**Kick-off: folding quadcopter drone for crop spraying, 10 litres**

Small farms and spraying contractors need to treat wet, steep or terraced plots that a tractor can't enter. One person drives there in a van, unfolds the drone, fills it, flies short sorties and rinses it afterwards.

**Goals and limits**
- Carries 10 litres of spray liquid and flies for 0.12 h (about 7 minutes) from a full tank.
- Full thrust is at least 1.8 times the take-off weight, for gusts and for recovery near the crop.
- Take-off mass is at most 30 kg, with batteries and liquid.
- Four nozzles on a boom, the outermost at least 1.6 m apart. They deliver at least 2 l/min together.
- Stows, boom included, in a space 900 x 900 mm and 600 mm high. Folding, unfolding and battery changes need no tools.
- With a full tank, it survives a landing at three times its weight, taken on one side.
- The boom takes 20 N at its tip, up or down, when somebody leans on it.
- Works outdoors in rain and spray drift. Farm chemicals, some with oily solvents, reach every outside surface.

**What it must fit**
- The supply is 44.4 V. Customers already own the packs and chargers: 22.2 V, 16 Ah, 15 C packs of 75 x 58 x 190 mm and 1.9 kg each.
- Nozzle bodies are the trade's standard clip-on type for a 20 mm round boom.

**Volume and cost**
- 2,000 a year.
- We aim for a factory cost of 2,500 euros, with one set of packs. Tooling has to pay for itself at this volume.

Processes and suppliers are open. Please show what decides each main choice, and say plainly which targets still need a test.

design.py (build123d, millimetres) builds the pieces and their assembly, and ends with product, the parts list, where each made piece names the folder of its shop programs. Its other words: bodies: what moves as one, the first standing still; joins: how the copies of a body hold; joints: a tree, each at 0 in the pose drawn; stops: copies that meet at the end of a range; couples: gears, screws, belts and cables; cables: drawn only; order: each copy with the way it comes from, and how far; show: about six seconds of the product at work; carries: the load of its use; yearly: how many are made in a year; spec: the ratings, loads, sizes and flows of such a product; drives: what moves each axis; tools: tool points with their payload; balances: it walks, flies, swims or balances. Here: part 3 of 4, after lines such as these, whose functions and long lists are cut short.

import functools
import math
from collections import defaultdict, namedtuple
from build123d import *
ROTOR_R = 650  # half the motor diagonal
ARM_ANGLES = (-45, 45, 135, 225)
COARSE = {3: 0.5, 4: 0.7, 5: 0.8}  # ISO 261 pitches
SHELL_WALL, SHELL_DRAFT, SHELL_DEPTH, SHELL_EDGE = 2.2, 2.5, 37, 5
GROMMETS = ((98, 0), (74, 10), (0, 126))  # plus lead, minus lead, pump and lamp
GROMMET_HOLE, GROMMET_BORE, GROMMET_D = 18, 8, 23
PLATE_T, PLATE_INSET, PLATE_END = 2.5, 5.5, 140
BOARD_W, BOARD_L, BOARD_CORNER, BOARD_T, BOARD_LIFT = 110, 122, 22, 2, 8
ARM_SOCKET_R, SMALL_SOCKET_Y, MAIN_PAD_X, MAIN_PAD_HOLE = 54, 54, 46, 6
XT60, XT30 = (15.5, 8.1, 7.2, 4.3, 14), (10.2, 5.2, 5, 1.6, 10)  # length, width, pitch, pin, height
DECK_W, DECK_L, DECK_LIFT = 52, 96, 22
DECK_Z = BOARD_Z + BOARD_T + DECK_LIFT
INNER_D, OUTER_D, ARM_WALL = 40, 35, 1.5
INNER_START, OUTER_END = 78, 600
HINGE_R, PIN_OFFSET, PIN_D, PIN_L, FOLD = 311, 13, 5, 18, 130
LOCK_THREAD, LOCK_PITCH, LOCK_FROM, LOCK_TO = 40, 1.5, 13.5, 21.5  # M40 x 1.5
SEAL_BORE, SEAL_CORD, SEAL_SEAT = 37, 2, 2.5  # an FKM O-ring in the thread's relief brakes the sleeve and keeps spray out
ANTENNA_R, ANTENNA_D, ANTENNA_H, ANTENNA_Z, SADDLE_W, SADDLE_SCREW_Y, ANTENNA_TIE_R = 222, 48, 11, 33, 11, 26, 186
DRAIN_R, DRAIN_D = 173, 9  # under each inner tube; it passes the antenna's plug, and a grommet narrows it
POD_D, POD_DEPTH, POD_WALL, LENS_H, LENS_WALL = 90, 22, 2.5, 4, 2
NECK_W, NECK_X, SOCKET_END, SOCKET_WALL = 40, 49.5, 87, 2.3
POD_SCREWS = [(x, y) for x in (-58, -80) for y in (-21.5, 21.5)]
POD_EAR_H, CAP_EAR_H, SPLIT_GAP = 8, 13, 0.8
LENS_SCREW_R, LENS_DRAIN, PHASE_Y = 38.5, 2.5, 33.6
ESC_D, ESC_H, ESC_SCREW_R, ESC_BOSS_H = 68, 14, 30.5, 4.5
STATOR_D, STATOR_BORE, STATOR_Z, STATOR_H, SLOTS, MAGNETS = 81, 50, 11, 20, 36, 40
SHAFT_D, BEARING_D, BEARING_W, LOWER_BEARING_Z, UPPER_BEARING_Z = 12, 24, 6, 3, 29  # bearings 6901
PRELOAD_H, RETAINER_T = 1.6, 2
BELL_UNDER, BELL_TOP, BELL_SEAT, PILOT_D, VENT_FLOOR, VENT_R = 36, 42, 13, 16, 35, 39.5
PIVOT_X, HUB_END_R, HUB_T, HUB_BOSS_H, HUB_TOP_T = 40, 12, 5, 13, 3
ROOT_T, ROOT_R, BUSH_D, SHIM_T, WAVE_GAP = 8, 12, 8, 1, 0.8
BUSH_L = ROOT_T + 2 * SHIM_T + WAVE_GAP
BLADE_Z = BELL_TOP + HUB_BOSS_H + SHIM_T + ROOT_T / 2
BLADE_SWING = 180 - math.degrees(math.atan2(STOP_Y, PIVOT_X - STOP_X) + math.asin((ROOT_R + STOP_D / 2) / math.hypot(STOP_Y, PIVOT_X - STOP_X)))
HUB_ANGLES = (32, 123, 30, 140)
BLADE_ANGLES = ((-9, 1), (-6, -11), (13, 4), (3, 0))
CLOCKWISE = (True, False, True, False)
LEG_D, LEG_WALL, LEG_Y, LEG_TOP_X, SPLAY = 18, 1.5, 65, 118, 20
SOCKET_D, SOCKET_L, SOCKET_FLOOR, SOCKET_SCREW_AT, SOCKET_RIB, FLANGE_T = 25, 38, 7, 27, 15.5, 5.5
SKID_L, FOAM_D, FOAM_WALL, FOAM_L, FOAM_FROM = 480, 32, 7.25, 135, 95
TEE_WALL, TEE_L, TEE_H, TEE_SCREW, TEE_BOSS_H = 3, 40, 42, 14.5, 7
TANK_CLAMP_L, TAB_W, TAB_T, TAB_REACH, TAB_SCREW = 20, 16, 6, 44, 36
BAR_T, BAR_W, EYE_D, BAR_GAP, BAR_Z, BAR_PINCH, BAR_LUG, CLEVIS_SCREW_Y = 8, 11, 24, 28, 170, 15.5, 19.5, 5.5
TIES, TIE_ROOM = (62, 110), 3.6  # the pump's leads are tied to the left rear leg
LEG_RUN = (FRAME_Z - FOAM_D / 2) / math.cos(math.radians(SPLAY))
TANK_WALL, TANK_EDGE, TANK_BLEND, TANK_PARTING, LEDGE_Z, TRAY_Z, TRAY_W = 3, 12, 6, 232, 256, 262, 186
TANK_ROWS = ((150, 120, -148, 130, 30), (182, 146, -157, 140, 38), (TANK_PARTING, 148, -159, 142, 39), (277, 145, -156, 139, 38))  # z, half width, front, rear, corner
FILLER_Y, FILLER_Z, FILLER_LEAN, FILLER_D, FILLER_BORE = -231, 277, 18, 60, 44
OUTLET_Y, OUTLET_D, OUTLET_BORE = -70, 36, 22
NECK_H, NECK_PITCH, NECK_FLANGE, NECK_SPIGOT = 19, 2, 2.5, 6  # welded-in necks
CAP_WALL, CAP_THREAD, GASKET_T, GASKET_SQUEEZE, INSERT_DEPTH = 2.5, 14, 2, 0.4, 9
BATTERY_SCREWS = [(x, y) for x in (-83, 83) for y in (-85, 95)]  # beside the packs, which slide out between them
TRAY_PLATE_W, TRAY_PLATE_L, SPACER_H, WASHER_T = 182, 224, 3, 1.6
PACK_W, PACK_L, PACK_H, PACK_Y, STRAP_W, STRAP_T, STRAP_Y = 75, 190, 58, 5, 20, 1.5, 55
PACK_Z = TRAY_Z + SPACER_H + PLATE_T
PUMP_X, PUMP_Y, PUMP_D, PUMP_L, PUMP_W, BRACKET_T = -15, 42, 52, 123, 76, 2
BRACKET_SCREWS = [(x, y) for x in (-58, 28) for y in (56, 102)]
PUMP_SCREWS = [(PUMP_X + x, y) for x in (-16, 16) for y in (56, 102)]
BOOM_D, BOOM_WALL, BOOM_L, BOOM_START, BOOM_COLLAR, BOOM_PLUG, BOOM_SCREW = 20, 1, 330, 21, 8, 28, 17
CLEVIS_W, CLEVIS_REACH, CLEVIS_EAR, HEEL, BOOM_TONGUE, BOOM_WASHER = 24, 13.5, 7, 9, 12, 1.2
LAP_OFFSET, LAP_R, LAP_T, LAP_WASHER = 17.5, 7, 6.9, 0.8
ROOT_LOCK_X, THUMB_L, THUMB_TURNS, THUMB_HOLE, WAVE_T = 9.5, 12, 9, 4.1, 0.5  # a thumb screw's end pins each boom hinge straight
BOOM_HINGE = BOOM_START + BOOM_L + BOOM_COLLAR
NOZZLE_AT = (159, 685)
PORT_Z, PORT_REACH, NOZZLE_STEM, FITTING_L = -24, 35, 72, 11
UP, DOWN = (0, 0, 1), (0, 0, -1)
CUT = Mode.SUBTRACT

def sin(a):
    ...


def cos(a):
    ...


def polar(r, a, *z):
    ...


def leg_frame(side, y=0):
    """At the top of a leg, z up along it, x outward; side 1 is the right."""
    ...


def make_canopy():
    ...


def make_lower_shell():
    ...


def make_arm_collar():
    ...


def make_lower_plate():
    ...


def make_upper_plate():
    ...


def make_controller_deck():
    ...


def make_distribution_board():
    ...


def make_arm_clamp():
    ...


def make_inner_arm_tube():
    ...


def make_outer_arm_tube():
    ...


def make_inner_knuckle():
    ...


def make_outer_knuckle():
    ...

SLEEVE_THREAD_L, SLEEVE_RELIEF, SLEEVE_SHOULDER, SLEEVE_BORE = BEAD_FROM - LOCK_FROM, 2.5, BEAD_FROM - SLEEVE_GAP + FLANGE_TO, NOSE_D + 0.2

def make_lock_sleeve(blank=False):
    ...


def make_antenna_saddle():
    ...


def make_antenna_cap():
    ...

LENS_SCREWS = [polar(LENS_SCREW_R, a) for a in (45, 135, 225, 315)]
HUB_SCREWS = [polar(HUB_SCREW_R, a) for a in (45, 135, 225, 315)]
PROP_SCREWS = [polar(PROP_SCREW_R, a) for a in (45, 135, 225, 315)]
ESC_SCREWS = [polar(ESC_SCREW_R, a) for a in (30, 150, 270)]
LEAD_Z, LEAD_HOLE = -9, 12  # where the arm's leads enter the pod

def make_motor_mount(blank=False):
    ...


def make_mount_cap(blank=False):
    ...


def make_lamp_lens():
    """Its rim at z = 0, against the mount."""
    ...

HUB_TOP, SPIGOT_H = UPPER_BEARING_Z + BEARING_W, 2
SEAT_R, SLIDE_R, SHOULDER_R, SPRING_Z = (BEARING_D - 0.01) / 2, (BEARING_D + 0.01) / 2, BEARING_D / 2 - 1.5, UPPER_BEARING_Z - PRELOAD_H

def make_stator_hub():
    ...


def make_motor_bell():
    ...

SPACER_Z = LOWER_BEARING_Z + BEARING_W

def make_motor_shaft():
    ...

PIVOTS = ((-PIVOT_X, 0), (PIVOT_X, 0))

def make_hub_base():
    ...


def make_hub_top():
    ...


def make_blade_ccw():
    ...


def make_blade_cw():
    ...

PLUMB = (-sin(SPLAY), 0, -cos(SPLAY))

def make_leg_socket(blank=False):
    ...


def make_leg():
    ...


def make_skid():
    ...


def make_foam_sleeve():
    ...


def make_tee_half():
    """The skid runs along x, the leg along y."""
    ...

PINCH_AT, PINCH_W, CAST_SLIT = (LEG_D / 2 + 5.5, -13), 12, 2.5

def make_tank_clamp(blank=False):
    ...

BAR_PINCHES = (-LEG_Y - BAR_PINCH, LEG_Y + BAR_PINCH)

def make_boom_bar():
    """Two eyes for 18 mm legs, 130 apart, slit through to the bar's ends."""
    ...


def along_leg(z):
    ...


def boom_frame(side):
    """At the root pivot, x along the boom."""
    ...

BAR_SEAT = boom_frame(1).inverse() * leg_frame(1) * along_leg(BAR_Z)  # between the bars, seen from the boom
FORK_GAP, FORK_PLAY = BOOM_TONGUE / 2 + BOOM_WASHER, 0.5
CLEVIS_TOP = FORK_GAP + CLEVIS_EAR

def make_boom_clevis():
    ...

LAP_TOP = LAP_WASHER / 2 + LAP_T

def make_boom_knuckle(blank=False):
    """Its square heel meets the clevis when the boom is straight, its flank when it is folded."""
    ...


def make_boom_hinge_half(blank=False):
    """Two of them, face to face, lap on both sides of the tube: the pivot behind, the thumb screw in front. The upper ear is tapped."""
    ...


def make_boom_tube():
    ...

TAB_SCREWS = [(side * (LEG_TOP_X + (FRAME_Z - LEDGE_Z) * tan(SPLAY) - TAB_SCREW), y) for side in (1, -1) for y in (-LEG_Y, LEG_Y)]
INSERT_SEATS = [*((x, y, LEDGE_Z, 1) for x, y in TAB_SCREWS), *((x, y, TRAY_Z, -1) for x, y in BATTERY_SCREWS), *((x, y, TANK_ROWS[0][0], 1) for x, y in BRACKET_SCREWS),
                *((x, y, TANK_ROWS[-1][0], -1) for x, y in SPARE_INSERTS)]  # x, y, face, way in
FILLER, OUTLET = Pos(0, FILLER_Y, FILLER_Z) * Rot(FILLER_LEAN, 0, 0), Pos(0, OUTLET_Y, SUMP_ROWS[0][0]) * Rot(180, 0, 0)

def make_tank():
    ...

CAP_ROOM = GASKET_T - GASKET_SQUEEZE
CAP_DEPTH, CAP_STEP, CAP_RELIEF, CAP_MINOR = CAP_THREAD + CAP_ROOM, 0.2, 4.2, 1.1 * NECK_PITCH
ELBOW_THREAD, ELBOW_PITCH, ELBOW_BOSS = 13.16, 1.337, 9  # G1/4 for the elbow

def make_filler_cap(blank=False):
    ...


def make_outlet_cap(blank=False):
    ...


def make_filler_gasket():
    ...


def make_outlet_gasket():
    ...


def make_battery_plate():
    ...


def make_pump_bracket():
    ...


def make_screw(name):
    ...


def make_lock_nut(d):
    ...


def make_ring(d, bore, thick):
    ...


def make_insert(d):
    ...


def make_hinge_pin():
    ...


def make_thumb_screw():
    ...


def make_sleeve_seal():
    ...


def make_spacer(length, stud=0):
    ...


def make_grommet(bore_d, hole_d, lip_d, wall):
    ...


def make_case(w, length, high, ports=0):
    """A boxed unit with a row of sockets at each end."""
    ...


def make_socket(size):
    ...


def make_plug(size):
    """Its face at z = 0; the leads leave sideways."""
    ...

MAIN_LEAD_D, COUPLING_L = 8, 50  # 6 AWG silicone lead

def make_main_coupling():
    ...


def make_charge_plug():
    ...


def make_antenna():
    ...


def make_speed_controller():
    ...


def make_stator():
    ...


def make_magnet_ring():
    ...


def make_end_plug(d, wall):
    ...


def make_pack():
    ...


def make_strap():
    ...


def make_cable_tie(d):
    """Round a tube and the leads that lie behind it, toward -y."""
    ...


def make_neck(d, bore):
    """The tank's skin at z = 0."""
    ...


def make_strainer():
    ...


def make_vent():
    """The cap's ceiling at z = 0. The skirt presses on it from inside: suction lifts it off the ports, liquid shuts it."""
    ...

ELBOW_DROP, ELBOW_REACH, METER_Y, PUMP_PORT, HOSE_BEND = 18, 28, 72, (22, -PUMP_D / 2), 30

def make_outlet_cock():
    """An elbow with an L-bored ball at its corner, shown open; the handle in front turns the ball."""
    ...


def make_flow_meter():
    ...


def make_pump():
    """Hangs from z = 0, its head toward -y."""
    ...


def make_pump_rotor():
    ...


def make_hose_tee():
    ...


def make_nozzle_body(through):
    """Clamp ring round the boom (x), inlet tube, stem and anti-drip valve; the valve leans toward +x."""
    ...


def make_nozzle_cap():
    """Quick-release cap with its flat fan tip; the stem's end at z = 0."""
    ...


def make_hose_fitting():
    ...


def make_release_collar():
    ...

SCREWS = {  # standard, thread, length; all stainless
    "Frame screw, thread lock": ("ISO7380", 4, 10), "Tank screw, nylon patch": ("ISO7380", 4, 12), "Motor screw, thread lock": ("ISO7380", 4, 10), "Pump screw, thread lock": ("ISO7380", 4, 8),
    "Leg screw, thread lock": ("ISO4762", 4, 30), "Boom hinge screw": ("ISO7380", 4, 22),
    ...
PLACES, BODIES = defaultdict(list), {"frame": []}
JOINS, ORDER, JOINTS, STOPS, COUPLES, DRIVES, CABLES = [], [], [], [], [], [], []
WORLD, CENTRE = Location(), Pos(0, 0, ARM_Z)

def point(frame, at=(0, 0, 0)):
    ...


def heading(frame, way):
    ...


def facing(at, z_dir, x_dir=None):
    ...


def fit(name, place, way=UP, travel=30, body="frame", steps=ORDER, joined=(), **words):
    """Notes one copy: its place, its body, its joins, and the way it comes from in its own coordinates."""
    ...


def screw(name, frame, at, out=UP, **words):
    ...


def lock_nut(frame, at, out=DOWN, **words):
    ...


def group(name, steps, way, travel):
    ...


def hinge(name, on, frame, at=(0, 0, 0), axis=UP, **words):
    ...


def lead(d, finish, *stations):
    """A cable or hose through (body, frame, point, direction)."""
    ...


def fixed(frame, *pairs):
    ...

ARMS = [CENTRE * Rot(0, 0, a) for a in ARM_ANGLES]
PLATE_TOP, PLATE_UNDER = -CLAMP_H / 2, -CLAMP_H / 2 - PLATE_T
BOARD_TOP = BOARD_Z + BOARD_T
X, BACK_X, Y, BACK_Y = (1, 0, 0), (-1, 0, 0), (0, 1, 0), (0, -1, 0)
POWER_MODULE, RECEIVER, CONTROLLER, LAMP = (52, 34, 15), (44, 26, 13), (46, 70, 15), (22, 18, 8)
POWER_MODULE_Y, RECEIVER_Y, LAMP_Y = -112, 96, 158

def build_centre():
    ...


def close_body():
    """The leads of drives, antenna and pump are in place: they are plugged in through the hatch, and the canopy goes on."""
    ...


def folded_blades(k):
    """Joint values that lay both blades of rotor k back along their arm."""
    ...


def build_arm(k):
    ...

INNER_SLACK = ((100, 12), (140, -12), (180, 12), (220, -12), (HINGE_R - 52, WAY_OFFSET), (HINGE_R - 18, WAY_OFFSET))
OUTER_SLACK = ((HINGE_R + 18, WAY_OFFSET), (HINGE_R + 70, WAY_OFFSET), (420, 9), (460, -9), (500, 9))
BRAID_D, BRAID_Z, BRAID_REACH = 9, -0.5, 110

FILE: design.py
def build_drive(k):
    n = k + 1
    pod = ARMS[k] * Pos(ROTOR_R, 0, 0)
    spin = Pos(pod.position) * Rot(0, 0, HUB_ANGLES[k])
    steps, rotor_steps = [], []
    still, turning = {"body": f"arm {n}", "steps": steps}, {"body": f"rotor {n}", "steps": steps}
    fit("Motor mount", pod, joined=[(f"Outer arm tube-{n}", "clamp")], **still)
    fit("Mount grommet", pod * Pos(0, PHASE_Y, -POD_WALL), DOWN, 8, **still)
    hub = fit("Stator hub", pod, **still)
    for x, y in HUB_SCREWS:
        screw("Motor screw, thread lock", pod, (x, y, -POD_WALL), DOWN, **still)
    stator = fit("Stator", pod, UP, 40, joined=[(hub, "glue")], **still)
    fit("Bearing outer ring", pod * Pos(0, 0, LOWER_BEARING_Z), DOWN, 35, joined=[(hub, "press")], **still)
    fit("Bearing inner ring", pod * Pos(0, 0, LOWER_BEARING_Z), None, **turning)
    fit("Bearing spacer", spin * Pos(0, 0, SPACER_Z), **turning)
    fit("Bearing spring", pod * Pos(0, 0, SPRING_Z), **still)
    fit("Bearing outer ring", pod * Pos(0, 0, UPPER_BEARING_Z), **still)
    fit("Bearing inner ring", pod * Pos(0, 0, UPPER_BEARING_Z), None, **turning)
    fit("Shaft shim", spin * Pos(0, 0, HUB_TOP), **turning)
    aside = {"body": f"rotor {n}", "steps": rotor_steps}
    bell = fit("Motor bell", spin, **aside)
    fit("Motor shaft", spin, UP, 45, joined=[(bell, "press")], **aside)
    magnets = fit("Magnet ring", spin, DOWN, 40, joined=[(bell, "glue")], **aside)
    ORDER.append({"group": f"rotor {n}", "steps": rotor_steps})
    steps.append({"put": [f"@rotor {n}"], "from": UP, "travel": 45})
    fit("Shaft retainer", spin * Pos(0, 0, LOWER_BEARING_Z - RETAINER_T), DOWN, 30, **turning)
    screw("Retainer screw, thread lock", spin, (0, 0, LOWER_BEARING_Z - RETAINER_T), DOWN, **turning)
    fit("Speed controller", pod * Pos(0, 0, -POD_WALL), DOWN, 25, **still)
    for x, y in ESC_SCREWS:
        screw("Controller screw, thread lock", pod, (x, y, -POD_WALL - ESC_H), DOWN, **still)
    fit("Mount grommet", pod * facing((-NECK_X, 0, LEAD_Z), X, UP), BACK_X, 22, **still)
    fit("Lamp lens", pod * Pos(0, 0, -POD_DEPTH), DOWN, **still)
    for x, y in LENS_SCREWS:
        screw("Lens screw, nylon patch", pod, (x, y, -POD_DEPTH - LENS_H), DOWN, **still)
    group(f"drive {n}", steps, UP, 45)
    fit("Mount cap", pod * Rot(180, 0, 0), body=f"arm {n}", joined=[(f"Outer arm tube-{n}", "clamp")])
    for x, y in POD_SCREWS:
        screw("Clamp screw, thread lock", pod, (x, y, POD_EAR_H), body=f"arm {n}")
    hinge(f"rotor {n}", f"arm {n}", spin)
    DRIVES.append({"joint": f"rotor {n}", "by": [stator, magnets], "rated": 2.6, "peak": 5.24, "speed": 3828 * 6, "brake": False})
    stations = [("frame", r, y) for r, y in INNER_SLACK] + [(f"arm {n}", r, y) for r, y in OUTER_SLACK]
    for dz, dy, finish, d in ((-1, 2.1, "red rubber", 4), (-1, -2.1, "black rubber", 4), (2.6, 0, "white rubber", 2)):
        if d > 2:
            start = fixed(ARMS[k], ((ARM_SOCKET_R + XT60[1] / 2, dy * 1.7, BOARD_TOP + XT60[4] + 5), X))
        else:
            port = (math.copysign(16, cos(ARM_ANGLES[k])), math.copysign(CONTROLLER[1] / 2, sin(ARM_ANGLES[k])), DECK_Z + PLATE_T + 7.5)
            start = fixed(CENTRE, (port, (0, sin(ARM_ANGLES[k]), 0))) + fixed(ARMS[k], ((INNER_START - 4, 6, 7), (1, 0.2, -0.2)))
        lead(d, finish, *start, *((body, ARMS[k], (r, y + dy, dz), X) for body, r, y in stations), *((f"arm {n}", pod, (x, dy, LEAD_Z + dz), X) for x in (-SOCKET_END, -ESC_D / 2)))
    lead(BRAID_D, "black fabric", *((body, ARMS[k], (r, y, BRAID_Z), X) for body, r, y in stations if abs(r - HINGE_R) <= BRAID_REACH))
    for a in (30, 150, 270):
        x, y = polar(2, a)
        lead(3, "black rubber", *((f"arm {n}", pod, (x, PHASE_Y - 1.5 + y, z), UP) for z in (-POD_WALL - 3, STATOR_Z - 3.5)))


def build_propeller(k):
    n = k + 1
    spin = Pos((ARMS[k] * Pos(ROTOR_R, 0, 0)).position) * Rot(0, 0, HUB_ANGLES[k])
    turning = {"body": f"rotor {n}"}
    base = fit("Hub base", spin * Pos(0, 0, BELL_TOP), **turning)
    for x, y in PROP_SCREWS:
        screw("Propeller screw, thread lock", spin, (x, y, BELL_TOP + HUB_T), **turning)
    for letter, side, lag in zip("ab", (0, 180), BLADE_ANGLES[k]):
        pivot, name = spin * Rot(0, 0, side) * Pos(PIVOT_X, 0, BLADE_Z), f"blade {n}{letter}"
        fit("Blade bush", pivot * Pos(0, 0, -ROOT_T / 2 - SHIM_T), **turning)
        fit("Blade washer", pivot * Pos(0, 0, -ROOT_T / 2 - SHIM_T), **turning)
        copy = fit("Blade CW" if CLOCKWISE[k] else "Blade CCW", pivot * Rot(0, 0, lag), body=name)
        washer = fit("Blade washer", pivot * Pos(0, 0, ROOT_T / 2), **turning)
        fit("Blade spring", pivot * Pos(0, 0, ROOT_T / 2 + SHIM_T), **turning)
        hinge(name, f"rotor {n}", pivot, range=[round(-BLADE_SWING - lag + 0.3, 1), round(BLADE_SWING - lag - 0.3, 1)], holds_by=[washer, copy])
        STOPS.extend({"joint": name, "at": end, "between": [copy, base]} for end in JOINTS[-1]["range"])
    top = BELL_TOP + HUB_BOSS_H + BUSH_L
    fit("Hub top", spin * Pos(0, 0, top), **turning)
    for x, y in PIVOTS:
        screw("Blade screw, thread lock", spin, (x, y, top + HUB_TOP_T), **turning)


def build_antenna():
    seat = ARMS[3] * Pos(ANTENNA_R, 0, 0)
    top = fit("Antenna saddle", seat, joined=[("Inner arm tube-4", "clamp")])
    fit("Antenna cap", seat * Rot(180, 0, 0), joined=[("Inner arm tube-4", "clamp")])
    for y in (-SADDLE_SCREW_Y, SADDLE_SCREW_Y):
        screw("Saddle screw", seat, (0, y, SPLIT_GAP / 2 + 4))
        lock_nut(seat, (0, y, -SPLIT_GAP / 2 - 4))
    fit("Antenna", seat * Pos(0, 0, ANTENNA_Z), joined=[(top, "glue")])  # double-sided foam tape


BRACKET_Z = TANK_ROWS[0][0] - SPACER_H - BRACKET_T
PUMP_SEAT = Pos(PUMP_X, PUMP_Y, BRACKET_Z)
ELBOW_SEAT = OUTLET * Pos(0, 0, NECK_H + CAP_ROOM + ELBOW_BOSS) * Rot(180, 0, 0)
METER_SEAT = ELBOW_SEAT * Pos(0, METER_Y, -ELBOW_DROP)
TEE_SEAT = PUMP_SEAT * Pos(-PUMP_W / 2 - 28, *PUMP_PORT)


def make_suction_hose():
    """From the flow meter round to the pump's inlet."""
    start, end = (METER_SEAT * Pos(0, 20, 0)).position, (PUMP_SEAT * Pos(PUMP_W / 2 - 11, *PUMP_PORT)).position
    turn, far = Vector(0, end.Y - HOSE_BEND, start.Z), PUMP_X + PUMP_W / 2 + 15
    with BuildPart() as hose:
        with BuildLine() as way:
            Line(start, turn)
            TangentArc(turn, (HOSE_BEND, end.Y, start.Z), tangent=Y)
            Line((HOSE_BEND, end.Y, start.Z), (far, end.Y, start.Z))
            TangentArc((far, end.Y, start.Z), (far, end.Y, end.Z), tangent=X)
            Line((far, end.Y, end.Z), end)
        with BuildSketch(Plane(start, z_dir=Y)):
            Circle(6)
            Circle(4, mode=CUT)
        sweep(path=way.wire())
    return hose.part


def build_tank():
    steps, pump_steps = [], []
    aside = {"steps": steps}
    tank = fit("Tank", WORLD, **aside)
    for x, y, z, way in INSERT_SEATS:
        fit("Tank insert", facing((x, y, z), (0, 0, -way)), UP, 10, joined=[(tank, "press")], **aside)  # knurled and melted in
    for x, y in BATTERY_SCREWS:
        fit("Plate spacer", Pos(x, y, TRAY_Z), **aside)
    fit("Battery plate", Pos(0, 0, TRAY_Z + SPACER_H), **aside)
    for x, y in BATTERY_SCREWS:
        fit("Large washer", Pos(x, y, PACK_Z), **aside)
        screw("Tank screw, nylon patch", WORLD, (x, y, PACK_Z + WASHER_T), **aside)
    for name, seat in (("Filler", FILLER), ("Outlet", OUTLET)):
        ceiling, cap_steps = seat * Pos(0, 0, NECK_H + CAP_ROOM), []
        fit(name + " neck", seat, UP, 8, joined=[(tank, "weld")], **aside)
        fit(name + " cap", ceiling, steps=cap_steps)
        fit(name + " gasket", ceiling * Pos(0, 0, -GASKET_T), DOWN, 20, steps=cap_steps)
        if name == "Filler":
            fit("Vent valve", ceiling, DOWN, 25, steps=cap_steps)
            fit("Strainer", seat * Pos(0, 0, NECK_H), UP, 45, **aside)
        ORDER.append({"group": name.lower() + " cap", "steps": cap_steps})
        steps.append({"put": [f"@{name.lower()} cap"], "from": heading(seat, UP), "travel": 20})
    cock = fit("Outlet cock", ELBOW_SEAT, DOWN, 10, **aside)
    stub = fit("Suction stub", ELBOW_SEAT * facing((0, 12, -ELBOW_DROP), Y), UP, 20, joined=[(cock, "press")], **aside)
    meter = fit("Flow meter", METER_SEAT, Y, 15, joined=[(stub, "press")], **aside)
    pump = fit("Pump", PUMP_SEAT, steps=pump_steps)
    rotor = fit("Pump rotor", PUMP_SEAT, None, body="pump", steps=pump_steps)
    fit("Pump bracket", Pos(0, 0, BRACKET_Z), steps=pump_steps)
    for x, y in PUMP_SCREWS:
        screw("Pump screw, thread lock", WORLD, (x, y, BRACKET_Z + BRACKET_T), steps=pump_steps)
    ORDER.append({"group": "pump", "steps": pump_steps})
    for x, y in BRACKET_SCREWS:
        fit("Plate spacer", Pos(x, y, BRACKET_Z + BRACKET_T), DOWN, **aside)
    steps.append({"put": ["@pump"], "from": DOWN, "travel": 10})
    for x, y in BRACKET_SCREWS:
        fit("Large washer", Pos(x, y, BRACKET_Z - WASHER_T), DOWN, **aside)
        screw("Tank screw, nylon patch", WORLD, (x, y, BRACKET_Z - WASHER_T), DOWN, **aside)
    fit("Suction hose", WORLD, joined=[(meter, "press"), (pump, "press")], in_place="threaded", **aside)  # bent by hand and pushed on at both ends
    stub = fit("Pressure stub", TEE_SEAT * facing((8, 0, 0), X), DOWN, 15, joined=[(pump, "press")], **aside)
    fit("Hose clip", PUMP_SEAT * facing((-PUMP_W / 2 + 3, *PUMP_PORT), X), DOWN, 30, joined=[(stub, "crimp")], **aside)
    fit("Hose tee", TEE_SEAT, BACK_X, 18, joined=[(stub, "press")], **aside)
    hinge("pump", "frame", PUMP_SEAT, (0, 90, PUMP_PORT[1]), Y)
    DRIVES.append({"joint": "pump", "by": [pump, rotor], "rated": 0.15, "peak": 0.3, "speed": 3000 * 6, "brake": False})
    return steps


def build_legs(side):
    for y in (-LEG_Y, LEG_Y):
        top = leg_frame(side, y)
        seat = top * along_leg(LEDGE_Z)
        leg = f"Leg-{len(PLACES['Leg']) + 1}"
        if side > 0:
            fit("Tank clamp", seat, PLUMB, 20, joined=[(leg, "clamp")])
        fit("Leg", top * Pos(0, 0, -SOCKET_FLOOR) * Rot(180, 0, 0), UP, 180)
        screw("Leg screw, thread lock", top, (0, SOCKET_RIB - 0.4, -SOCKET_SCREW_AT), Y)
        if side < 0:
            fit("Tank clamp", seat, DOWN, 260, joined=[(leg, "clamp")])
        screw("Pinch screw, thread lock", seat, (PINCH_AT[0], PINCH_W / 2, PINCH_AT[1]), Y)


def build_gear(side):
    legs = ["Leg-3", "Leg-4"] if side > 0 else ["Leg-1", "Leg-2"]
    middle = leg_frame(side) * along_leg(BAR_Z)
    for z in (BAR_GAP / 2, -BAR_GAP / 2 - BAR_T):
        fit("Boom bar", middle * Pos(0, 0, z), DOWN, 190, joined=[(leg, "clamp") for leg in legs])
        for y in BAR_PINCHES:
            screw("Pinch screw, thread lock", middle, (BAR_W / 2, y, z + BAR_T / 2), X)
    fit("Boom clevis", boom_frame(side), tuple(Plane(BAR_SEAT).x_dir), 20)
    for y in (-CLEVIS_SCREW_Y, CLEVIS_SCREW_Y):
        screw("Clevis screw", middle, (0, y, -BAR_GAP / 2 - BAR_T), DOWN)
        lock_nut(middle, (0, y, BAR_GAP / 2 + BAR_T), UP)
    foot = leg_frame(side) * Pos(0, 0, -LEG_RUN)
    skid = fit("Skid", foot * facing((0, -SKID_L / 2, 0), Y, X), (0, 1, 0))
    for y in (-LEG_Y, LEG_Y):
        leg = legs[(y * side > 0)]
        for out in (1, -1):
            fit("Tee half", foot * facing((0, y, 0), (out, 0, 0), (0, out, 0)), joined=[(leg, "clamp")])
        for dy in (-TEE_SCREW, TEE_SCREW):
            screw("Tee screw", foot, (TEE_BOSS_H, y + dy, TEE_SCREW), X)
            lock_nut(foot, (-TEE_BOSS_H, y + dy, TEE_SCREW), BACK_X)
        screw("Skid screw", foot, (LEG_D / 2 + TEE_WALL + 0.2, y, 0), X)
        lock_nut(foot, (-LEG_D / 2 - TEE_WALL - 0.2, y, 0), BACK_X)
    for out in (1, -1):
        fit("Foam sleeve", foot * facing((0, out * FOAM_FROM, 0), (0, out, 0)), UP, 150, joined=[(skid, "press")])
        fit("Skid plug", foot * facing((0, out * SKID_L / 2, 0), (0, out, 0)), UP, 15, joined=[(skid, "press")])


THUMB_BACK, THUMB_OUT = 360 * THUMB_TURNS, 360 * math.ceil(THUMB_L / COARSE[4])

def build_boom(side):
    name, root = ("right" if side > 0 else "left"), boom_frame(side)
    inner, outer = f"{name} boom", f"{name} boom tip"
    joint, pin = root * Pos(BOOM_HINGE, 0, 0), (0, side * LAP_OFFSET)
    pivot_body, lock_body = (inner, outer)[::side]  # whose upper, tapped ear lies behind, and whose in front

    def thumb_screw(lock, on, seat):
        """Backed out half way, it stays in its tapped ear and lets the hinge fold."""
        JOINTS.append({"name": lock, "type": "screw", "on": on, "moves": lock, "at": point(seat), "axis": heading(seat, UP), "pitch": COARSE[4], "range": [0, THUMB_OUT], "comes_out": True})
        return fit("Thumb screw, nylon patch", seat, UP, THUMB_L + 2, body=lock)

    def cross_screw(x, body):
        screw("Cross screw", root, (x, 0, BOOM_D / 2), body=body)
        lock_nut(root, (x, 0, -BOOM_D / 2), body=body)

    def nozzle(kind, x, turn, tube_copy, body):
        seat = root * Pos(x, 0, 0) * Rot(0, 0, turn)
        stem = fit(kind, seat, (cos(turn), 0, 0), BOOM_L, body=body, joined=[(tube_copy, "clamp")])
        fit("Nozzle cap", seat * Pos(0, 0, -NOZZLE_STEM - 8), DOWN, 15, body=body, joined=[(stem, "press")])  # a bayonet
        for way in ((1, -1) if kind == "Nozzle body" else (1,)):
            port = seat * facing((way * PORT_REACH, 0, PORT_Z), (way, 0, 0))
            fit("Hose fitting", port, UP, 8, body=body)
            fit("Release collar", port, None, body=body)

    heel = fit("Boom knuckle", root * Rot(90 + 90 * side, 0, 0), X, 30, body=inner)  # turned over on the right, so that both booms fold forward
    fit("Boom washer", root * Pos(0, 0, -FORK_GAP), Y, 22)
    fit("Pivot washer", root * Pos(0, 0, BOOM_TONGUE / 2), Y, 20)
    fit("Pivot spring", root * Pos(0, 0, BOOM_TONGUE / 2 + 1), Y, 20)
    screw("Boom pivot screw", root, (0, 0, BOOM_TONGUE / 2 + 1 + WAVE_T))
    fit("Lock nut M5", root * facing((0, 0, -CLEVIS_TOP), DOWN), UP, 10)
    first = fit("Boom tube", root * facing((BOOM_START, 0, 0), X, UP), UP, 35, body=inner)
    cross_screw(BOOM_START + BOOM_SCREW, inner)
    nozzle("Nozzle body", NOZZLE_AT[0], 0, first, inner)
    near = fit("Boom hinge half", joint, X, 35, body=inner)
    cross_screw(BOOM_HINGE - BOOM_COLLAR - BOOM_SCREW, inner)
    far = fit("Boom hinge half", joint * Rot(0, 0, 180), BACK_X, 20, body=outer)
    fit("Hinge washer", joint * Pos(*pin, -LAP_WASHER / 2), (0, side, 0), 15, body=pivot_body)
    screw("Boom hinge screw", joint, (*pin, LAP_TOP), body=pivot_body)
    fit("Wave washer", joint * facing((*pin, -LAP_TOP), DOWN), UP, 10, body=pivot_body)
    fit("Lock nut M4", joint * facing((*pin, -LAP_TOP - WAVE_T), DOWN), UP, 10, body=pivot_body)
    second = fit("Boom tube", joint * facing((BOOM_COLLAR, 0, 0), X, UP), UP, 35, body=outer)
    cross_screw(BOOM_HINGE + BOOM_COLLAR + BOOM_SCREW, outer)
    nozzle("End nozzle body", NOZZLE_AT[1], 180, second, outer)
    fit("Boom plug", joint * facing((BOOM_COLLAR + BOOM_L, 0, 0), X), UP, 15, body=outer, joined=[(second, "press")])
    clevis = f"Boom clevis-{1 if side > 0 else 2}"
    root_lock = thumb_screw(f"{inner} lock", "frame", root * Pos(ROOT_LOCK_X, 0, CLEVIS_TOP))
    hinge(inner, "frame", root, axis=(0, 0, -side), range=[0, 90], after={f"{inner} lock": THUMB_BACK}, holds_by=[root_lock, heel])
    tip_lock = thumb_screw(f"{outer} lock", lock_body, joint * Pos(0, -side * LAP_OFFSET, LAP_TOP))
    hinge(outer, inner, joint, (*pin, 0), (0, 0, side), range=[0, 180], after={f"{outer} lock": THUMB_BACK}, holds_by=[tip_lock, near if side > 0 else far])
    STOPS.extend([{"joint": inner, "at": 0, "between": [heel, clevis]}, {"joint": inner, "at": 90, "between": [heel, clevis]}, {"joint": outer, "at": 0, "between": [far, near]}])
    mouth = PORT_REACH + 2  # the hoses hang free between their fittings, so they loop when the boom folds
    feed = fixed(TEE_SEAT, ((-22, 0, 0), BACK_X)) if side < 0 else fixed(TEE_SEAT, ((0, 22, 0), Y)) + fixed(WORLD, ((-10, 135, 78), X), ((130, 75, 95), (1, -1, 0.3)))
    lead(8, "clear", *feed, ("frame", root, (-20, side * 12, -48), X), (inner, root, (NOZZLE_AT[0] - mouth - 30, 0, PORT_Z), X), (inner, root, (NOZZLE_AT[0] - mouth, 0, PORT_Z), X))
    lead(8, "clear", (inner, root, (NOZZLE_AT[0] + mouth, 0, PORT_Z), X), (outer, root, (NOZZLE_AT[1] - mouth, 0, PORT_Z), X))


COUPLING_AT, LINK_AT, RED_PLUG_AT, BLACK_PLUG_AT = (105, 78, 314), (-COUPLING_L / 2, 136, 297), (180, 140, 222), (178, 126, 184)
MINUS_COUPLING_AT, MINUS_LANE_Z, PACK_LEAD_X, LEAD_BEND = (88, 78, 323), -1, 45, 30


def build_supply():
    packs = [fit("Battery pack", Pos(x, PACK_Y, PACK_Z), Y, 220) for x in (PACK_W / 2, -PACK_W / 2)]
    for y in (-STRAP_Y, STRAP_Y):
        fit("Battery strap", Pos(0, PACK_Y + y, PACK_Z), joined=[(other, "tie") for other in (*packs, "Battery plate-1")], in_place="tied")  # closed by hook and loop
    rear, lead_z, floor = PACK_Y + PACK_L / 2, COUPLING_AT[2], -SHELL_DEPTH - 3
    (plus_x, plus_y), (minus_x, minus_y) = GROMMETS[:2]
    plus = (fixed(CENTRE, ((MAIN_PAD_X, 0, BOARD_TOP), UP), (((MAIN_PAD_X + plus_x) / 2, plus_y, 11), X), ((plus_x, plus_y, BOARD_TOP), DOWN), ((plus_x, plus_y, floor), DOWN))
            + fixed(WORLD, ((COUPLING_AT[0], 28, 335), (0, 1, -1))))
    # The minus lead crosses the board under the deck and goes down beside the plus lead, so that their fields cancel at the compass
    minus = fixed(CENTRE, ((-MAIN_PAD_X, 0, BOARD_TOP), (1, 0, 1)), ((-10, 0, MINUS_LANE_Z), X), ((MAIN_PAD_X, minus_y, MINUS_LANE_Z), X),
                  ((minus_x, minus_y, PLATE_UNDER), DOWN), ((minus_x, minus_y, floor), DOWN))
    for side, colour, way, (x, y, z) in ((1, "red rubber", plus, COUPLING_AT), (-1, "black rubber", minus, MINUS_COUPLING_AT)):
        fit("Main coupling", facing((x, y, z), Y), UP, 30)
        lead(MAIN_LEAD_D, colour, *way, *fixed(WORLD, ((x, y, z), Y)))
        end, pack_x = y + COUPLING_L, side * PACK_LEAD_X
        behind = [((turn, end + LEAD_BEND, z), BACK_X) for turn in sorted({x - LEAD_BEND, pack_x + LEAD_BEND}, reverse=True)]
        lead(MAIN_LEAD_D, colour, *fixed(WORLD, ((x, end, z), Y), *behind, ((pack_x, end, lead_z), BACK_Y), ((pack_x, rear, lead_z), BACK_Y)))
    x, y, z = LINK_AT  # the packs' series link
    fit("Main coupling", facing(LINK_AT, X), UP, 30)
    for side, colour in ((1, "black rubber"), (-1, "red rubber")):
        lead(MAIN_LEAD_D, colour, *fixed(WORLD, ((side * 60, rear, z), Y), ((side * 60, y - 30, z), Y), ((-side * x, y, z), (-side, 0, 0))))
    for name, colour, (x, y, z), start, arch in (("Plus", "red rubber", RED_PLUG_AT, (62, rear, 280), 145), ("Minus", "black rubber", BLACK_PLUG_AT, (-62, rear, 280), 125)):
        fit(name + " charge plug", Pos(x, y, z), DOWN, 20)
        lead(6, colour, *fixed(WORLD, (start, Y), ((start[0] + 30, y + 8, 283), X), ((arch, y + 4, 289), (1, 0, -0.1)), ((x, y, z + 38), DOWN)))


def build_harness():
    top, level, wire = BOARD_TOP + XT30[4] + 3.5, DECK_Z + PLATE_T + 7.5, "black rubber"
    half_w, half_l, floor, rear = CONTROLLER[0] / 2, CONTROLLER[1] / 2, -SHELL_DEPTH - 4, GROMMETS[2][1]
    leg = leg_frame(-1, LEG_Y)
    for z in TIES:
        fit("Cable tie", leg * Pos(0, 0, -z), joined=[("Leg-2", "tie")], in_place="tied")
    fit("Antenna tie", ARMS[3] * facing((ANTENNA_TIE_R, 0, 0), BACK_X, UP), joined=[("Inner arm tube-4", "tie")], in_place="tied")

    def down_the_leg(x, y, lane):
        """Out by the rear grommet and down behind the left rear leg, clear of the packs' way out."""
        behind = polar(LEG_D / 2 + 1.6, 270 + 17 * lane)
        return (fixed(CENTRE, ((x, rear + y, PLATE_TOP + 6), DOWN), ((x, rear + y, floor), DOWN), ((-50, rear - 6 - 3.2 * lane, floor - 16), BACK_X))
                + fixed(leg, *(((*behind, -z), DOWN) for z in TIES), ((behind[0], -22, -165), DOWN)))

    def to_pump(x, z):
        return fixed(WORLD, ((-135, 148, z + 35), (1, 1, -1))) + fixed(PUMP_SEAT, ((-25, PUMP_L + 25 + x, z - BRACKET_Z), X), ((x, PUMP_L, z - BRACKET_Z), BACK_Y))

    for x, colour in ((2.5, "red rubber"), (-2.5, wire)):
        lead(2.5, colour, *fixed(CENTRE, ((-x, -SMALL_SOCKET_Y - XT30[1] / 2, top), BACK_Y), ((-x, POWER_MODULE_Y + POWER_MODULE[1] / 2, PLATE_TOP + 8), BACK_Y)))
        lead(2.5, colour, *fixed(CENTRE, ((x, SMALL_SOCKET_Y + XT30[1] / 2, top), Y), ((x, RECEIVER_Y + 10, 0), Y)), *down_the_leg(0.56 * x, 0, -x / 5), *to_pump(x, 127 + x))
    lead(3, wire, *fixed(CENTRE, ((12, POWER_MODULE_Y + POWER_MODULE[1] / 2, PLATE_TOP + 8), Y), ((8, -66, 8), (0, 1, 1)), ((8, -half_l, level), Y)))
    lead(2, wire, *fixed(CENTRE, ((-12, RECEIVER_Y - RECEIVER[1] / 2, PLATE_TOP + 7), BACK_Y), ((-9, 64, 6), (0, -1, 1)), ((-8, half_l, level), BACK_Y)))
    lead(3, wire, *fixed(CENTRE, ((8, half_l, level), Y), ((4, RECEIVER_Y + 10, 10), Y)), *down_the_leg(0, 2.4, -1.4), *to_pump(0, 115))
    lead(2, wire, *fixed(CENTRE, ((0, half_l, level), Y), ((0, RECEIVER_Y + 8, 5), Y)), *down_the_leg(-1.1, -2.3, 1.4),
         *fixed(WORLD, ((-155, 98, 150), (1, 0, -1.5)), ((-100, 78, 85), (1, -0.6, -0.6))), *fixed(METER_SEAT, ((-12, 12, 8), (1, -1, 0))))
    lead(2, wire, *fixed(CENTRE, ((half_w, 20, level), X), ((30, 70, 16), Y), ((1.1, rear - 2.3, 0), DOWN), ((1.1, rear - 2.3, floor + 2), DOWN), ((6, rear + 8, floor - 8), Y), ((4, LAMP_Y - LAMP[1] / 2, floor - 1), (0, 1, 1))))
    skin = INNER_D / 2  # the antenna's lead drops from its rim, is tied behind the arm and enters it from below in a drip loop
    lead(3, wire, *fixed(ARMS[3], ((ANTENNA_R + ANTENNA_D / 2 - 4, 0, ANTENNA_Z), DOWN), ((ANTENNA_R + 17, -9, skin + 1), (-0.7, -1, -0.4)), ((ANTENNA_R, -18, 17), (-1, -0.3, -0.3)),
                         ((ANTENNA_TIE_R, -skin - 1.8, 0), (-1, 0, -0.8)), ((DRAIN_R + 1, -skin - 1, -skin), (-0.2, 0.1, -1)), ((DRAIN_R, -10, -skin - 13), Y), ((DRAIN_R, 0, -skin - 3), UP),
                         ((DRAIN_R, 0, 3 - skin), UP), ((DRAIN_R - 12, 0, -7), BACK_X), ((INNER_START + 40, -8, 8), BACK_X), ((INNER_START, -8, 11), BACK_X)),
         *fixed(CENTRE, ((-half_w, -20, level), X)))


build_centre()
for index in range(4):
    build_arm(index)
    build_drive(index)
build_antenna()
build_legs(-1)
group("tank", build_tank(), X, 330)
for index, (x, y) in enumerate(TAB_SCREWS[::-1]):
    if index == 2:
        build_legs(1)
    screw("Tank screw, nylon patch", WORLD, (x, y, LEDGE_Z - TAB_T), DOWN)
close_body()
for hand in (1, -1):
    build_gear(hand)
    build_boom(hand)
for index in range(4):
    build_propeller(index)
build_supply()
build_harness()


def copies(name, piece=None):
    piece = make_screw(name) if piece is None else piece
    return [place * piece for place in PLACES[name]]


if __name__ == "__main__":
    assembly = Compound(children=[
        *copies("Canopy", make_canopy()),  # Canopy
        *copies("Lower shell", make_lower_shell()),  # Lower shell
        *copies("Arm collar", make_arm_collar()),  # Arm collar
        *copies("Lower plate", make_lower_plate()),  # Lower plate
        *copies("Upper plate", make_upper_plate()),  # Upper plate
        *copies("Controller deck", make_controller_deck()),  # Controller deck
        *copies("Battery plate", make_battery_plate()),  # Battery plate
        *copies("Distribution board", make_distribution_board()),  # Distribution board
        *copies("Arm clamp", make_arm_clamp()),  # Arm clamp
        *copies("Inner arm tube", make_inner_arm_tube()),  # Inner arm tube
        *copies("Outer arm tube", make_outer_arm_tube()),  # Outer arm tube
        *copies("Inner knuckle", make_inner_knuckle()),  # Inner knuckle
        *copies("Outer knuckle", make_outer_knuckle()),  # Outer knuckle
        *copies("Lock sleeve", make_lock_sleeve()),  # Lock sleeve
        *copies("Antenna saddle", make_antenna_saddle()),  # Antenna saddle
        *copies("Antenna cap", make_antenna_cap()),  # Antenna cap
        *copies("Motor mount", make_motor_mount()),  # Motor mount
        *copies("Mount cap", make_mount_cap()),  # Mount cap
        *copies("Lamp lens", make_lamp_lens()),  # Lamp lens
        *copies("Stator hub", make_stator_hub()),  # Stator hub
        *copies("Motor bell", make_motor_bell()),  # Motor bell
        *copies("Motor shaft", make_motor_shaft()),  # Motor shaft
        *copies("Hub base", make_hub_base()),  # Hub base
        *copies("Hub top", make_hub_top()),  # Hub top
        *copies("Blade CW", make_blade_cw()),  # Blade CW
        *copies("Blade CCW", make_blade_ccw()),  # Blade CCW
        *copies("Leg socket", make_leg_socket()),  # Leg socket
        *copies("Leg", make_leg()),  # Leg
        *copies("Skid", make_skid()),  # Skid
        *copies("Foam sleeve", make_foam_sleeve()),  # Foam sleeve
        *copies("Tee half", make_tee_half()),  # Tee half
        *copies("Tank clamp", make_tank_clamp()),  # Tank clamp
        *copies("Boom bar", make_boom_bar()),  # Boom bar
        *copies("Boom clevis", make_boom_clevis()),  # Boom clevis
        *copies("Boom knuckle", make_boom_knuckle()),  # Boom knuckle
        *copies("Boom hinge half", make_boom_hinge_half()),  # Boom hinge half
        *copies("Boom tube", make_boom_tube()),  # Boom tube
        *copies("Tank", make_tank()),  # Tank
        *copies("Filler cap", make_filler_cap()),  # Filler cap
        *copies("Outlet cap", make_outlet_cap()),  # Outlet cap
        *copies("Filler gasket", make_filler_gasket()),  # Filler gasket
        *copies("Outlet gasket", make_outlet_gasket()),  # Outlet gasket
        *copies("Pump bracket", make_pump_bracket()),  # Pump bracket
        *copies("Lock nut M3", make_lock_nut(3)),  # Lock nut M3
        *copies("Lock nut M4", make_lock_nut(4)),  # Lock nut M4
        *copies("Lock nut M5", make_lock_nut(5)),  # Lock nut M5
        *copies("Hinge pin", make_hinge_pin()),  # Hinge pin
        *copies("Sleeve seal", make_sleeve_seal()),  # Sleeve seal
        *copies("Canopy insert", make_insert(3)),  # Canopy insert
        *copies("Tank insert", make_insert(4)),  # Tank insert
        *copies("Bearing outer ring", make_ring(BEARING_D, 16.4, BEARING_W)),  # Bearing outer ring
        *copies("Bearing inner ring", make_ring(15.8, SHAFT_D, BEARING_W)),  # Bearing inner ring
        *copies("Bearing spacer", make_ring(15, SHAFT_D + 0.1, UPPER_BEARING_Z - SPACER_Z)),  # Bearing spacer
        *copies("Bearing spring", make_ring(BEARING_D - 0.2, 19, PRELOAD_H)),  # Bearing spring
        *copies("Boom washer", make_ring(15, 5.3, BOOM_WASHER)),  # Boom washer
        *copies("Pivot washer", make_ring(10, 5.3, 1)),  # Pivot washer
        *copies("Pivot spring", make_ring(10, 5.3, WAVE_T)),  # Pivot spring
        *copies("Hinge washer", make_ring(9, 4.3, LAP_WASHER)),  # Hinge washer
        *copies("Wave washer", make_ring(9, 4.3, WAVE_T)),  # Wave washer
        *copies("Stator", make_stator()),  # Stator
        *copies("Magnet ring", make_magnet_ring()),  # Magnet ring
        *copies("Speed controller", make_speed_controller()),  # Speed controller
        *copies("Shaft shim", make_ring(16, SHAFT_D + 0.1, BELL_UNDER - HUB_TOP)),  # Shaft shim
        *copies("Shaft retainer", make_ring(15, 5.3, RETAINER_T)),  # Shaft retainer
        *copies("Blade bush", make_ring(BUSH_D, 5.1, BUSH_L)),  # Blade bush
        *copies("Blade spring", make_ring(16, 8.4, WAVE_GAP)),  # Blade spring
        *copies("Blade washer", make_ring(20, BUSH_D + 0.2, SHIM_T)),  # Blade washer
        *copies("Thumb screw, nylon patch", make_thumb_screw()),  # Thumb screw, nylon patch
        *copies("Board spacer", make_spacer(BOARD_LIFT)),  # Board spacer
        *copies("Deck spacer", make_spacer(DECK_LIFT, 6)),  # Deck spacer
        *copies("Plate spacer", make_ring(14, 4.3, SPACER_H)),  # Plate spacer
        *copies("Large washer", make_ring(12, 4.3, WASHER_T)),  # Large washer
        *copies("Lead grip", make_grommet(GROMMET_BORE, GROMMET_HOLE, GROMMET_D, SHELL_WALL)),  # Lead grip
        *copies("Plate grommet", make_grommet(GROMMET_HOLE - 4, GROMMET_HOLE, GROMMET_D, PLATE_T)),  # Plate grommet
        *copies("Cable tie", make_cable_tie(LEG_D)),  # Cable tie
        *copies("Antenna tie", make_cable_tie(INNER_D)),  # Antenna tie
        *copies("Mount grommet", make_grommet(LEAD_HOLE - 2.5, LEAD_HOLE, LEAD_HOLE + 1.8, 3.2)),  # Mount grommet
        *copies("Drain grommet", make_grommet(3, DRAIN_D, DRAIN_D + 3, ARM_WALL + 0.8)),  # Drain grommet
        *copies("Arm socket", make_socket(XT60)),  # Arm socket
        *copies("Arm plug", make_plug(XT60)),  # Arm plug
        *copies("Accessory socket", make_socket(XT30)),  # Accessory socket
        *copies("Accessory plug", make_plug(XT30)),  # Accessory plug
        *copies("Main coupling", make_main_coupling()),  # Main coupling
        *copies("Plus charge plug", make_charge_plug()),  # Plus charge plug
        *copies("Minus charge plug", make_charge_plug()),  # Minus charge plug
        *copies("Flight controller", make_case(*CONTROLLER, 5)),  # Flight controller
        *copies("Power module", make_case(*POWER_MODULE)),  # Power module
        *copies("Receiver", make_case(*RECEIVER, 4)),  # Receiver
        *copies("Status lamp", make_case(*LAMP)),  # Status lamp
        *copies("Antenna", make_antenna()),  # Antenna
        *copies("Battery pack", make_pack()),  # Battery pack
        *copies("Battery strap", make_strap()),  # Battery strap
        *copies("Pump", make_pump()),  # Pump
        *copies("Pump rotor", make_pump_rotor()),  # Pump rotor
        *copies("Flow meter", make_flow_meter()),  # Flow meter
        *copies("Hose tee", make_hose_tee()),  # Hose tee
        *copies("Outlet cock", make_outlet_cock()),  # Outlet cock
        *copies("Suction stub", make_ring(12, 8, 41)),  # Suction stub
        *copies("Suction hose", make_suction_hose()),  # Suction hose
        *copies("Pressure stub", make_ring(8, 6, 31)),  # Pressure stub
        *copies("Hose clip", make_ring(9, 8, 5)),  # Hose clip
        *copies("Filler neck", make_neck(FILLER_D, FILLER_BORE)),  # Filler neck
        *copies("Outlet neck", make_neck(OUTLET_D, OUTLET_BORE)),  # Outlet neck
        *copies("Strainer", make_strainer()),  # Strainer
        *copies("Vent valve", make_vent()),  # Vent valve
        *copies("Skid plug", make_end_plug(LEG_D, LEG_WALL)),  # Skid plug
        *copies("Boom plug", make_end_plug(BOOM_D, BOOM_WALL)),  # Boom plug
        *copies("Nozzle body", make_nozzle_body(through=True)),  # Nozzle body
        *copies("End nozzle body", make_nozzle_body(through=False)),  # End nozzle body
        *copies("Nozzle cap", make_nozzle_cap()),  # Nozzle cap
        *copies("Hose fitting", make_hose_fitting()),  # Hose fitting
        *copies("Release collar", make_release_collar()),  # Release collar
        *copies("Frame screw, thread lock"),  # Frame screw, thread lock
        *copies("Tank screw, nylon patch"),  # Tank screw, nylon patch
        *copies("Lens screw, nylon patch"),  # Lens screw, nylon patch
        *copies("Motor screw, thread lock"),  # Motor screw, thread lock
        *copies("Pump screw, thread lock"),  # Pump screw, thread lock
        *copies("Leg screw, thread lock"),  # Leg screw, thread lock
        *copies("Boom hinge screw"),  # Boom hinge screw
        *copies("Spacer screw, thread lock"),  # Spacer screw, thread lock
        *copies("Shell screw, nylon patch"),  # Shell screw, nylon patch
        *copies("Socket screw, thread lock"),  # Socket screw, thread lock
        *copies("Nut screw"),  # Nut screw
        *copies("Pinch screw, thread lock"),  # Pinch screw, thread lock
        *copies("Propeller screw, thread lock"),  # Propeller screw, thread lock
        *copies("Clamp screw, thread lock"),  # Clamp screw, thread lock
        *copies("Controller screw, thread lock"),  # Controller screw, thread lock
        *copies("Knuckle screw, thread lock"),  # Knuckle screw, thread lock
        *copies("Tee screw"),  # Tee screw
        *copies("Saddle screw"),  # Saddle screw
        *copies("Cross screw"),  # Cross screw
        *copies("Skid screw"),  # Skid screw
        *copies("Clevis screw"),  # Clevis screw
        *copies("Retainer screw, thread lock"),  # Retainer screw, thread lock
        *copies("Blade screw, thread lock"),  # Blade screw, thread lock
        *copies("Boom pivot screw"),  # Boom pivot screw
    ])


def made(name, material, finish, **words):
    return {name: {"folder": name.lower().replace(" ", "_"), "material": material, "finish": finish, **words}}


def unit(name, sold_as, finish, material, grams, **words):
    return {name: {"bought": sold_as, "finish": finish, "material": material, "grams": grams, **words}}


def thread(male, d, pitch, start, end):
    return {"male": male, "d": d, "pitch": pitch, "from": list(start), "to": list(end)}


ALLOY, HARD_ALLOY, SHEET, CASTING, STAINLESS = "aluminium 6061-T6", "aluminium 7075-T6", "aluminium 5052-H32", "aluminium A380", "stainless steel 420"
LAMINATE, NYLON, RUBBER = "phenolic laminate", "PA6-GF30", "rubber FKM"
BLACK, ANODISED, MATT, PLASTIC, RED, WHITE = "#232426 paint", "#232426 anodised", "#2f3033 anodised", "#232426 plastic", "#ee1c2c plastic", "#f1f0ec plastic"
MOTOR_SET = "brushless outrunner motor set 8120, 100 rpm/V, 44.4 V, 2500 W, sensorless"
PUMP_UNIT = "diaphragm pump with brushless motor, 44.4 V 60 W, 5 l/min, 0.35 MPa, IP67"
STOWED = {key: value for k in range(4) for key, value in folded_blades(k).items()}
ARM_JOINTS, SLEEVE_JOINTS = [f"arm {n}" for n in (1, 2, 3, 4)], [f"sleeve {n}.turn" for n in (1, 2, 3, 4)]
BOOM_FOLD = {"right boom": 90, "left boom": 90, "right boom tip": 175, "left boom tip": 175}
BOOM_LOCKS = [f"{name} lock" for name in BOOM_FOLD]

product = {
    "name": "Agricultural spraying quadcopter drone, 10 litres",
    "yearly": 2000,
    "pieces": {
        **made("Canopy", "PBT", RED), **made("Lower shell", "PBT", RED), **made("Arm collar", RUBBER, "black rubber"),
        **made("Lower plate", ALLOY, ANODISED), **made("Upper plate", ALLOY, ANODISED), **made("Controller deck", LAMINATE, PLASTIC), **made("Battery plate", LAMINATE, PLASTIC),
        **made("Distribution board", "FR4", "black plastic"), **made("Arm clamp", ALLOY, ANODISED),
        **made("Inner arm tube", ALLOY, MATT), **made("Outer arm tube", ALLOY, MATT),
        **made("Inner knuckle", HARD_ALLOY, ANODISED, threads=[thread(True, LOCK_THREAD, LOCK_PITCH, (0, 0, -LOCK_FROM), (0, 0, -LOCK_TO))]), **made("Outer knuckle", HARD_ALLOY, ANODISED),
        **made("Lock sleeve", CASTING, BLACK, threads=[thread(False, LOCK_THREAD, LOCK_PITCH, (0, 0, SEAL_SEAT), (0, 0, SLEEVE_THREAD_L))]),
        **made("Antenna saddle", NYLON, PLASTIC), **made("Antenna cap", NYLON, PLASTIC),
        **made("Motor mount", CASTING, BLACK), **made("Mount cap", CASTING, BLACK), **made("Lamp lens", "PA12", "#dcdcdc plastic"),
        **made("Stator hub", ALLOY, ANODISED), **made("Motor bell", ALLOY, ANODISED), **made("Motor shaft", STAINLESS, "stainless steel"),
        **made("Hub base", ALLOY, ANODISED), **made("Hub top", ALLOY, ANODISED), **made("Blade CW", NYLON, "#444548 plastic"), **made("Blade CCW", NYLON, "#444548 plastic"),
        **made("Leg socket", CASTING, BLACK), **made("Leg", HARD_ALLOY, MATT), **made("Skid", HARD_ALLOY, MATT), **made("Foam sleeve", "foam", "black foam"), **made("Tee half", NYLON, PLASTIC),
        **made("Tank clamp", CASTING, BLACK), **made("Boom bar", ALLOY, ANODISED), **made("Boom clevis", ALLOY, ANODISED), **made("Boom knuckle", CASTING, BLACK),
        **made("Boom hinge half", CASTING, BLACK), **made("Boom tube", ALLOY, MATT),
        **made("Tank", "HDPE", WHITE), **made("Filler cap", "PP", WHITE, threads=[thread(False, FILLER_D, NECK_PITCH, (0, 0, -CAP_DEPTH), (0, 0, -CAP_RELIEF))]),
        **made("Outlet cap", "PP", WHITE, threads=[thread(False, OUTLET_D, NECK_PITCH, (0, 0, -CAP_DEPTH), (0, 0, -CAP_RELIEF)), thread(False, ELBOW_THREAD, ELBOW_PITCH, (0, 0, ELBOW_BOSS), (0, 0, 0))]),
        **made("Filler gasket", RUBBER, "black rubber"), **made("Outlet gasket", RUBBER, "black rubber"), **made("Pump bracket", SHEET, ANODISED),
        **{name: {"bought": f"{standard} M{d}x{length}", "finish": "stainless steel"} for name, (standard, d, length) in SCREWS.items()},
        **{name: {"bought": sold_as} for name, sold_as in (
            ("Lock nut M3", "ISO10511 M3"), ("Lock nut M4", "ISO10511 M4"), ("Lock nut M5", "ISO7040 M5"), ("Canopy insert", "INSERT M3x6"), ("Tank insert", "INSERT M4x8"),
            ("Bearing outer ring", "BEARING 6901"), ("Bearing inner ring", "BEARING 6901"), ("Pivot washer", "ISO7089 M5"), ("Hinge washer", "NYLON M4"), ("Wave washer", "DIN137 M4"),
            ("Pivot spring", "DIN137 M5"), ("Sleeve seal", f"ORING {SEAL_BORE}x{SEAL_CORD}"))},
        **unit("Bearing spring", f"stainless wave spring for a {BEARING_D} mm bearing, 3.5 high when free, 65 N at {PRELOAD_H}", "stainless steel", "stainless spring steel 301", 1),
        **unit("Bearing spacer", f"precision spacer sleeve 12.1 x 15 x {UPPER_BEARING_Z - SPACER_Z}", "stainless steel", "stainless steel 304", 9.7),
        **unit("Blade spring", f"stainless wave spring 8.4 x 16 x 0.5, 1.8 high when free, 80 N at {WAVE_GAP}", "stainless steel", "stainless spring steel 301", 0.6),
        **unit("Boom washer", "DIN 9021 large nylon washer M5", "white plastic", "PA6", 0.2),
        **unit("Stator", MOTOR_SET, "copper", "electrical steel M270-35A", 330),
        **unit("Magnet ring", MOTOR_SET, BLACK, "steel", 165),
        **unit("Speed controller", "potted sensorless speed controller 80 A, 44.4 V, with navigation lamp", "black plastic", "aluminium", 65),
        **unit("Hinge pin", f"stainless hinge pin {PIN_D} x {PIN_L}, knurled at one end", "stainless steel", STAINLESS, 2.7),
        **unit("Shaft shim", "DIN 988 shim ring 12 x 16 x 1", "stainless steel", "stainless steel 304", 0.7), **unit("Shaft retainer", "DIN 7349 thick washer M5", "stainless steel", "stainless steel 304", 2.4),
        **unit("Blade bush", f"stainless spacer sleeve {BUSH_D} x 5.1 x {BUSH_L:g}", "stainless steel", "stainless steel 304", 2), **unit("Blade washer", "nylon thrust washer 8.2 x 20 x 1", "black plastic", "PA6", 0.3),
        **unit("Thumb screw, nylon patch", f"knurled thumb screw M4 x {THUMB_L}, 12 mm head", "stainless steel", "stainless steel 304", 5.5, threads=[thread(True, 4, COARSE[4], (0, 0, 0), (0, 0, -THUMB_L))]),
        **unit("Board spacer", "hexagon spacer M3 x 8, tapped through", "brass", "brass", 1.3, threads=[thread(False, 3, 0.5, (0, 0, 0), (0, 0, BOARD_LIFT))]),
        **unit("Deck spacer", "hexagon spacer M3 x 22 with stud", "aluminium", "aluminium", 1.5,
               threads=[thread(True, 3, 0.5, (0, 0, 0), (0, 0, -6)), thread(False, 3, 0.5, (0, 0, DECK_LIFT), (0, 0, DECK_LIFT - BOARD_LIFT))]),
        **unit("Plate spacer", "aluminium spacer 4.3 x 14 x 3", "aluminium", "aluminium", 1.1), **unit("Large washer", "DIN 7349 thick washer M4", "stainless steel", "stainless steel 304", 1.2),
        **unit("Lead grip", f"split strain-relief grommet {GROMMET_BORE} x {GROMMET_HOLE}", "black rubber", RUBBER, 2),
        **unit("Plate grommet", f"rubber grommet {GROMMET_HOLE - 4} x {GROMMET_HOLE}", "black rubber", RUBBER, 1),
        **unit("Cable tie", "cable tie 2.5 x 100", "black plastic", "PA6", 0.3, flexible=True), **unit("Antenna tie", "cable tie 2.5 x 160", "black plastic", "PA6", 0.4, flexible=True),
        **unit("Mount grommet", "split rubber grommet 9.5 x 12", "black rubber", RUBBER, 0.4), **unit("Drain grommet", "split rubber grommet 3 x 9", "black rubber", RUBBER, 0.4),
        **unit("Arm socket", "XT60 board socket, 60 A", "yellow plastic", "PA6", 4), **unit("Arm plug", "XT60 angled plug, 60 A", "yellow plastic", "PA6", 4),
        **unit("Accessory socket", "XT30 board socket, 30 A", "yellow plastic", "PA6", 1), **unit("Accessory plug", "XT30 angled plug, 30 A", "yellow plastic", "PA6", 1),
        **unit("Main coupling", "single-pole in-line anti-spark connector pair for 6 AWG, 10 mm contacts, 250 A", "black plastic", "PA6", 36),
        **unit("Plus charge plug", "XT150 single-pole cable plug, red", "red plastic", "PA6", 8), **unit("Minus charge plug", "XT150 single-pole cable plug, black", "black plastic", "PA6", 8),
        **unit("Flight controller", "flight controller with gyroscopes, accelerometers and barometer, 5 V 3 W, sealed", "#8d9094 paint", "aluminium", 85),
        **unit("Power module", "power module 44.4 V to 5 V 3 A, sealed", "black paint", "aluminium", 40), **unit("Receiver", "2.4 GHz radio receiver, 5 V, sealed", "black plastic", "ABS", 15),
        **unit("Status lamp", "LED status lamp in clear nylon, 5 V 0.5 W", "white plastic", "PA12", 10), **unit("Antenna", "satellite antenna with compass in a PBT housing, 5 V", "white plastic", "PBT", 40),
        **unit("Battery pack", "lithium polymer battery 22.2 V 16 Ah 15 C with protection and thermistor", "#5a4448 plastic", "PVC", 1900),
        **unit("Battery strap", "hook-and-loop strap 20 x 500", "black fabric", "fabric", 12, flexible=True),

        **unit("Pump", PUMP_UNIT, "black plastic", NYLON, 290,
               threads=[thread(False, 4, 0.7, (x - PUMP_X, y - PUMP_Y, 0), (x - PUMP_X, y - PUMP_Y, -7)) for x, y in PUMP_SCREWS]),
        **unit("Pump rotor", PUMP_UNIT, "steel", "steel", 100),
        **unit("Flow meter", "turbine flow meter 0.3 to 6 l/min, 5 V", "white plastic", "acetal (POM)", 28), **unit("Hose tee", "push-in tee for 8 mm hose", "black plastic", "acetal (POM)", 12),
        **unit("Outlet cock", "swivel angle ball cock G1/4 with sealing ring, push-in for 12 mm hose", "black plastic", "acetal (POM)", 30, threads=[thread(True, ELBOW_THREAD, ELBOW_PITCH, (0, 0, 0), (0, 0, 8))]),
        **unit("Suction stub", "polyurethane hose 12 x 8", "clear", "TPU", 3), **unit("Suction hose", "polyurethane hose 12 x 8", "clear", "TPU", 16),
        **unit("Pressure stub", "polyurethane hose 8 x 6", "clear", "TPU", 1), **unit("Hose clip", "stainless ear clamp for 8 mm hose", "stainless steel", "stainless steel 304", 0.6),
        **unit("Filler neck", "spin-weld tank neck M60 x 2", WHITE, "HDPE", 25, threads=[thread(True, FILLER_D, NECK_PITCH, (0, 0, NECK_H), (0, 0, NECK_FLANGE))]),
        **unit("Outlet neck", "spin-weld tank neck M36 x 2", WHITE, "HDPE", 12, threads=[thread(True, OUTLET_D, NECK_PITCH, (0, 0, NECK_H), (0, 0, NECK_FLANGE))]),
        **unit("Strainer", "filler strainer basket 44 mm", "white plastic", "PP", 6), **unit("Vent valve", "umbrella vent valve for a 4 mm hole", "black rubber", RUBBER, 0.3),
        **unit("Skid plug", "ribbed end plug for 18 mm tube", "black rubber", "TPE", 1.5), **unit("Boom plug", "ribbed end plug for 20 mm tube", "black rubber", "TPE", 2),
        **unit("Nozzle body", "through nozzle body with anti-drip valve and 20 mm boom clip", PLASTIC, "acetal (POM)", 45,
               threads=[thread(False, 7, 0.75, (way * PORT_REACH, 0, PORT_Z), (way * (PORT_REACH - 8), 0, PORT_Z)) for way in (1, -1)]),
        **unit("End nozzle body", "end nozzle body with anti-drip valve and 20 mm boom clip", PLASTIC, "acetal (POM)", 43,
               threads=[thread(False, 7, 0.75, (PORT_REACH, 0, PORT_Z), (PORT_REACH - 8, 0, PORT_Z))]),
        **unit("Nozzle cap", "quick-release cap with flat fan tip 110-015, strainer and gasket", "#17a45a plastic", "acetal (POM)", 8),
        **unit("Hose fitting", "push-in fitting for 8 mm hose", "brass", "brass", 3, threads=[thread(True, 7, 0.75, (0, 0, 0), (0, 0, -6))]),
        **unit("Release collar", "push-in fitting for 8 mm hose", "#4f7fd6 plastic", "acetal (POM)", 0.5)},
    "bodies": BODIES,
    "joins": JOINS,
    "joints": JOINTS,
    "stops": STOPS,
    "couples": COUPLES,
    "drives": DRIVES,
    "tools": [{"on": "Tank-1", "at": [0, -20, 200], "payload_kg": 10}],
    "balances": True,
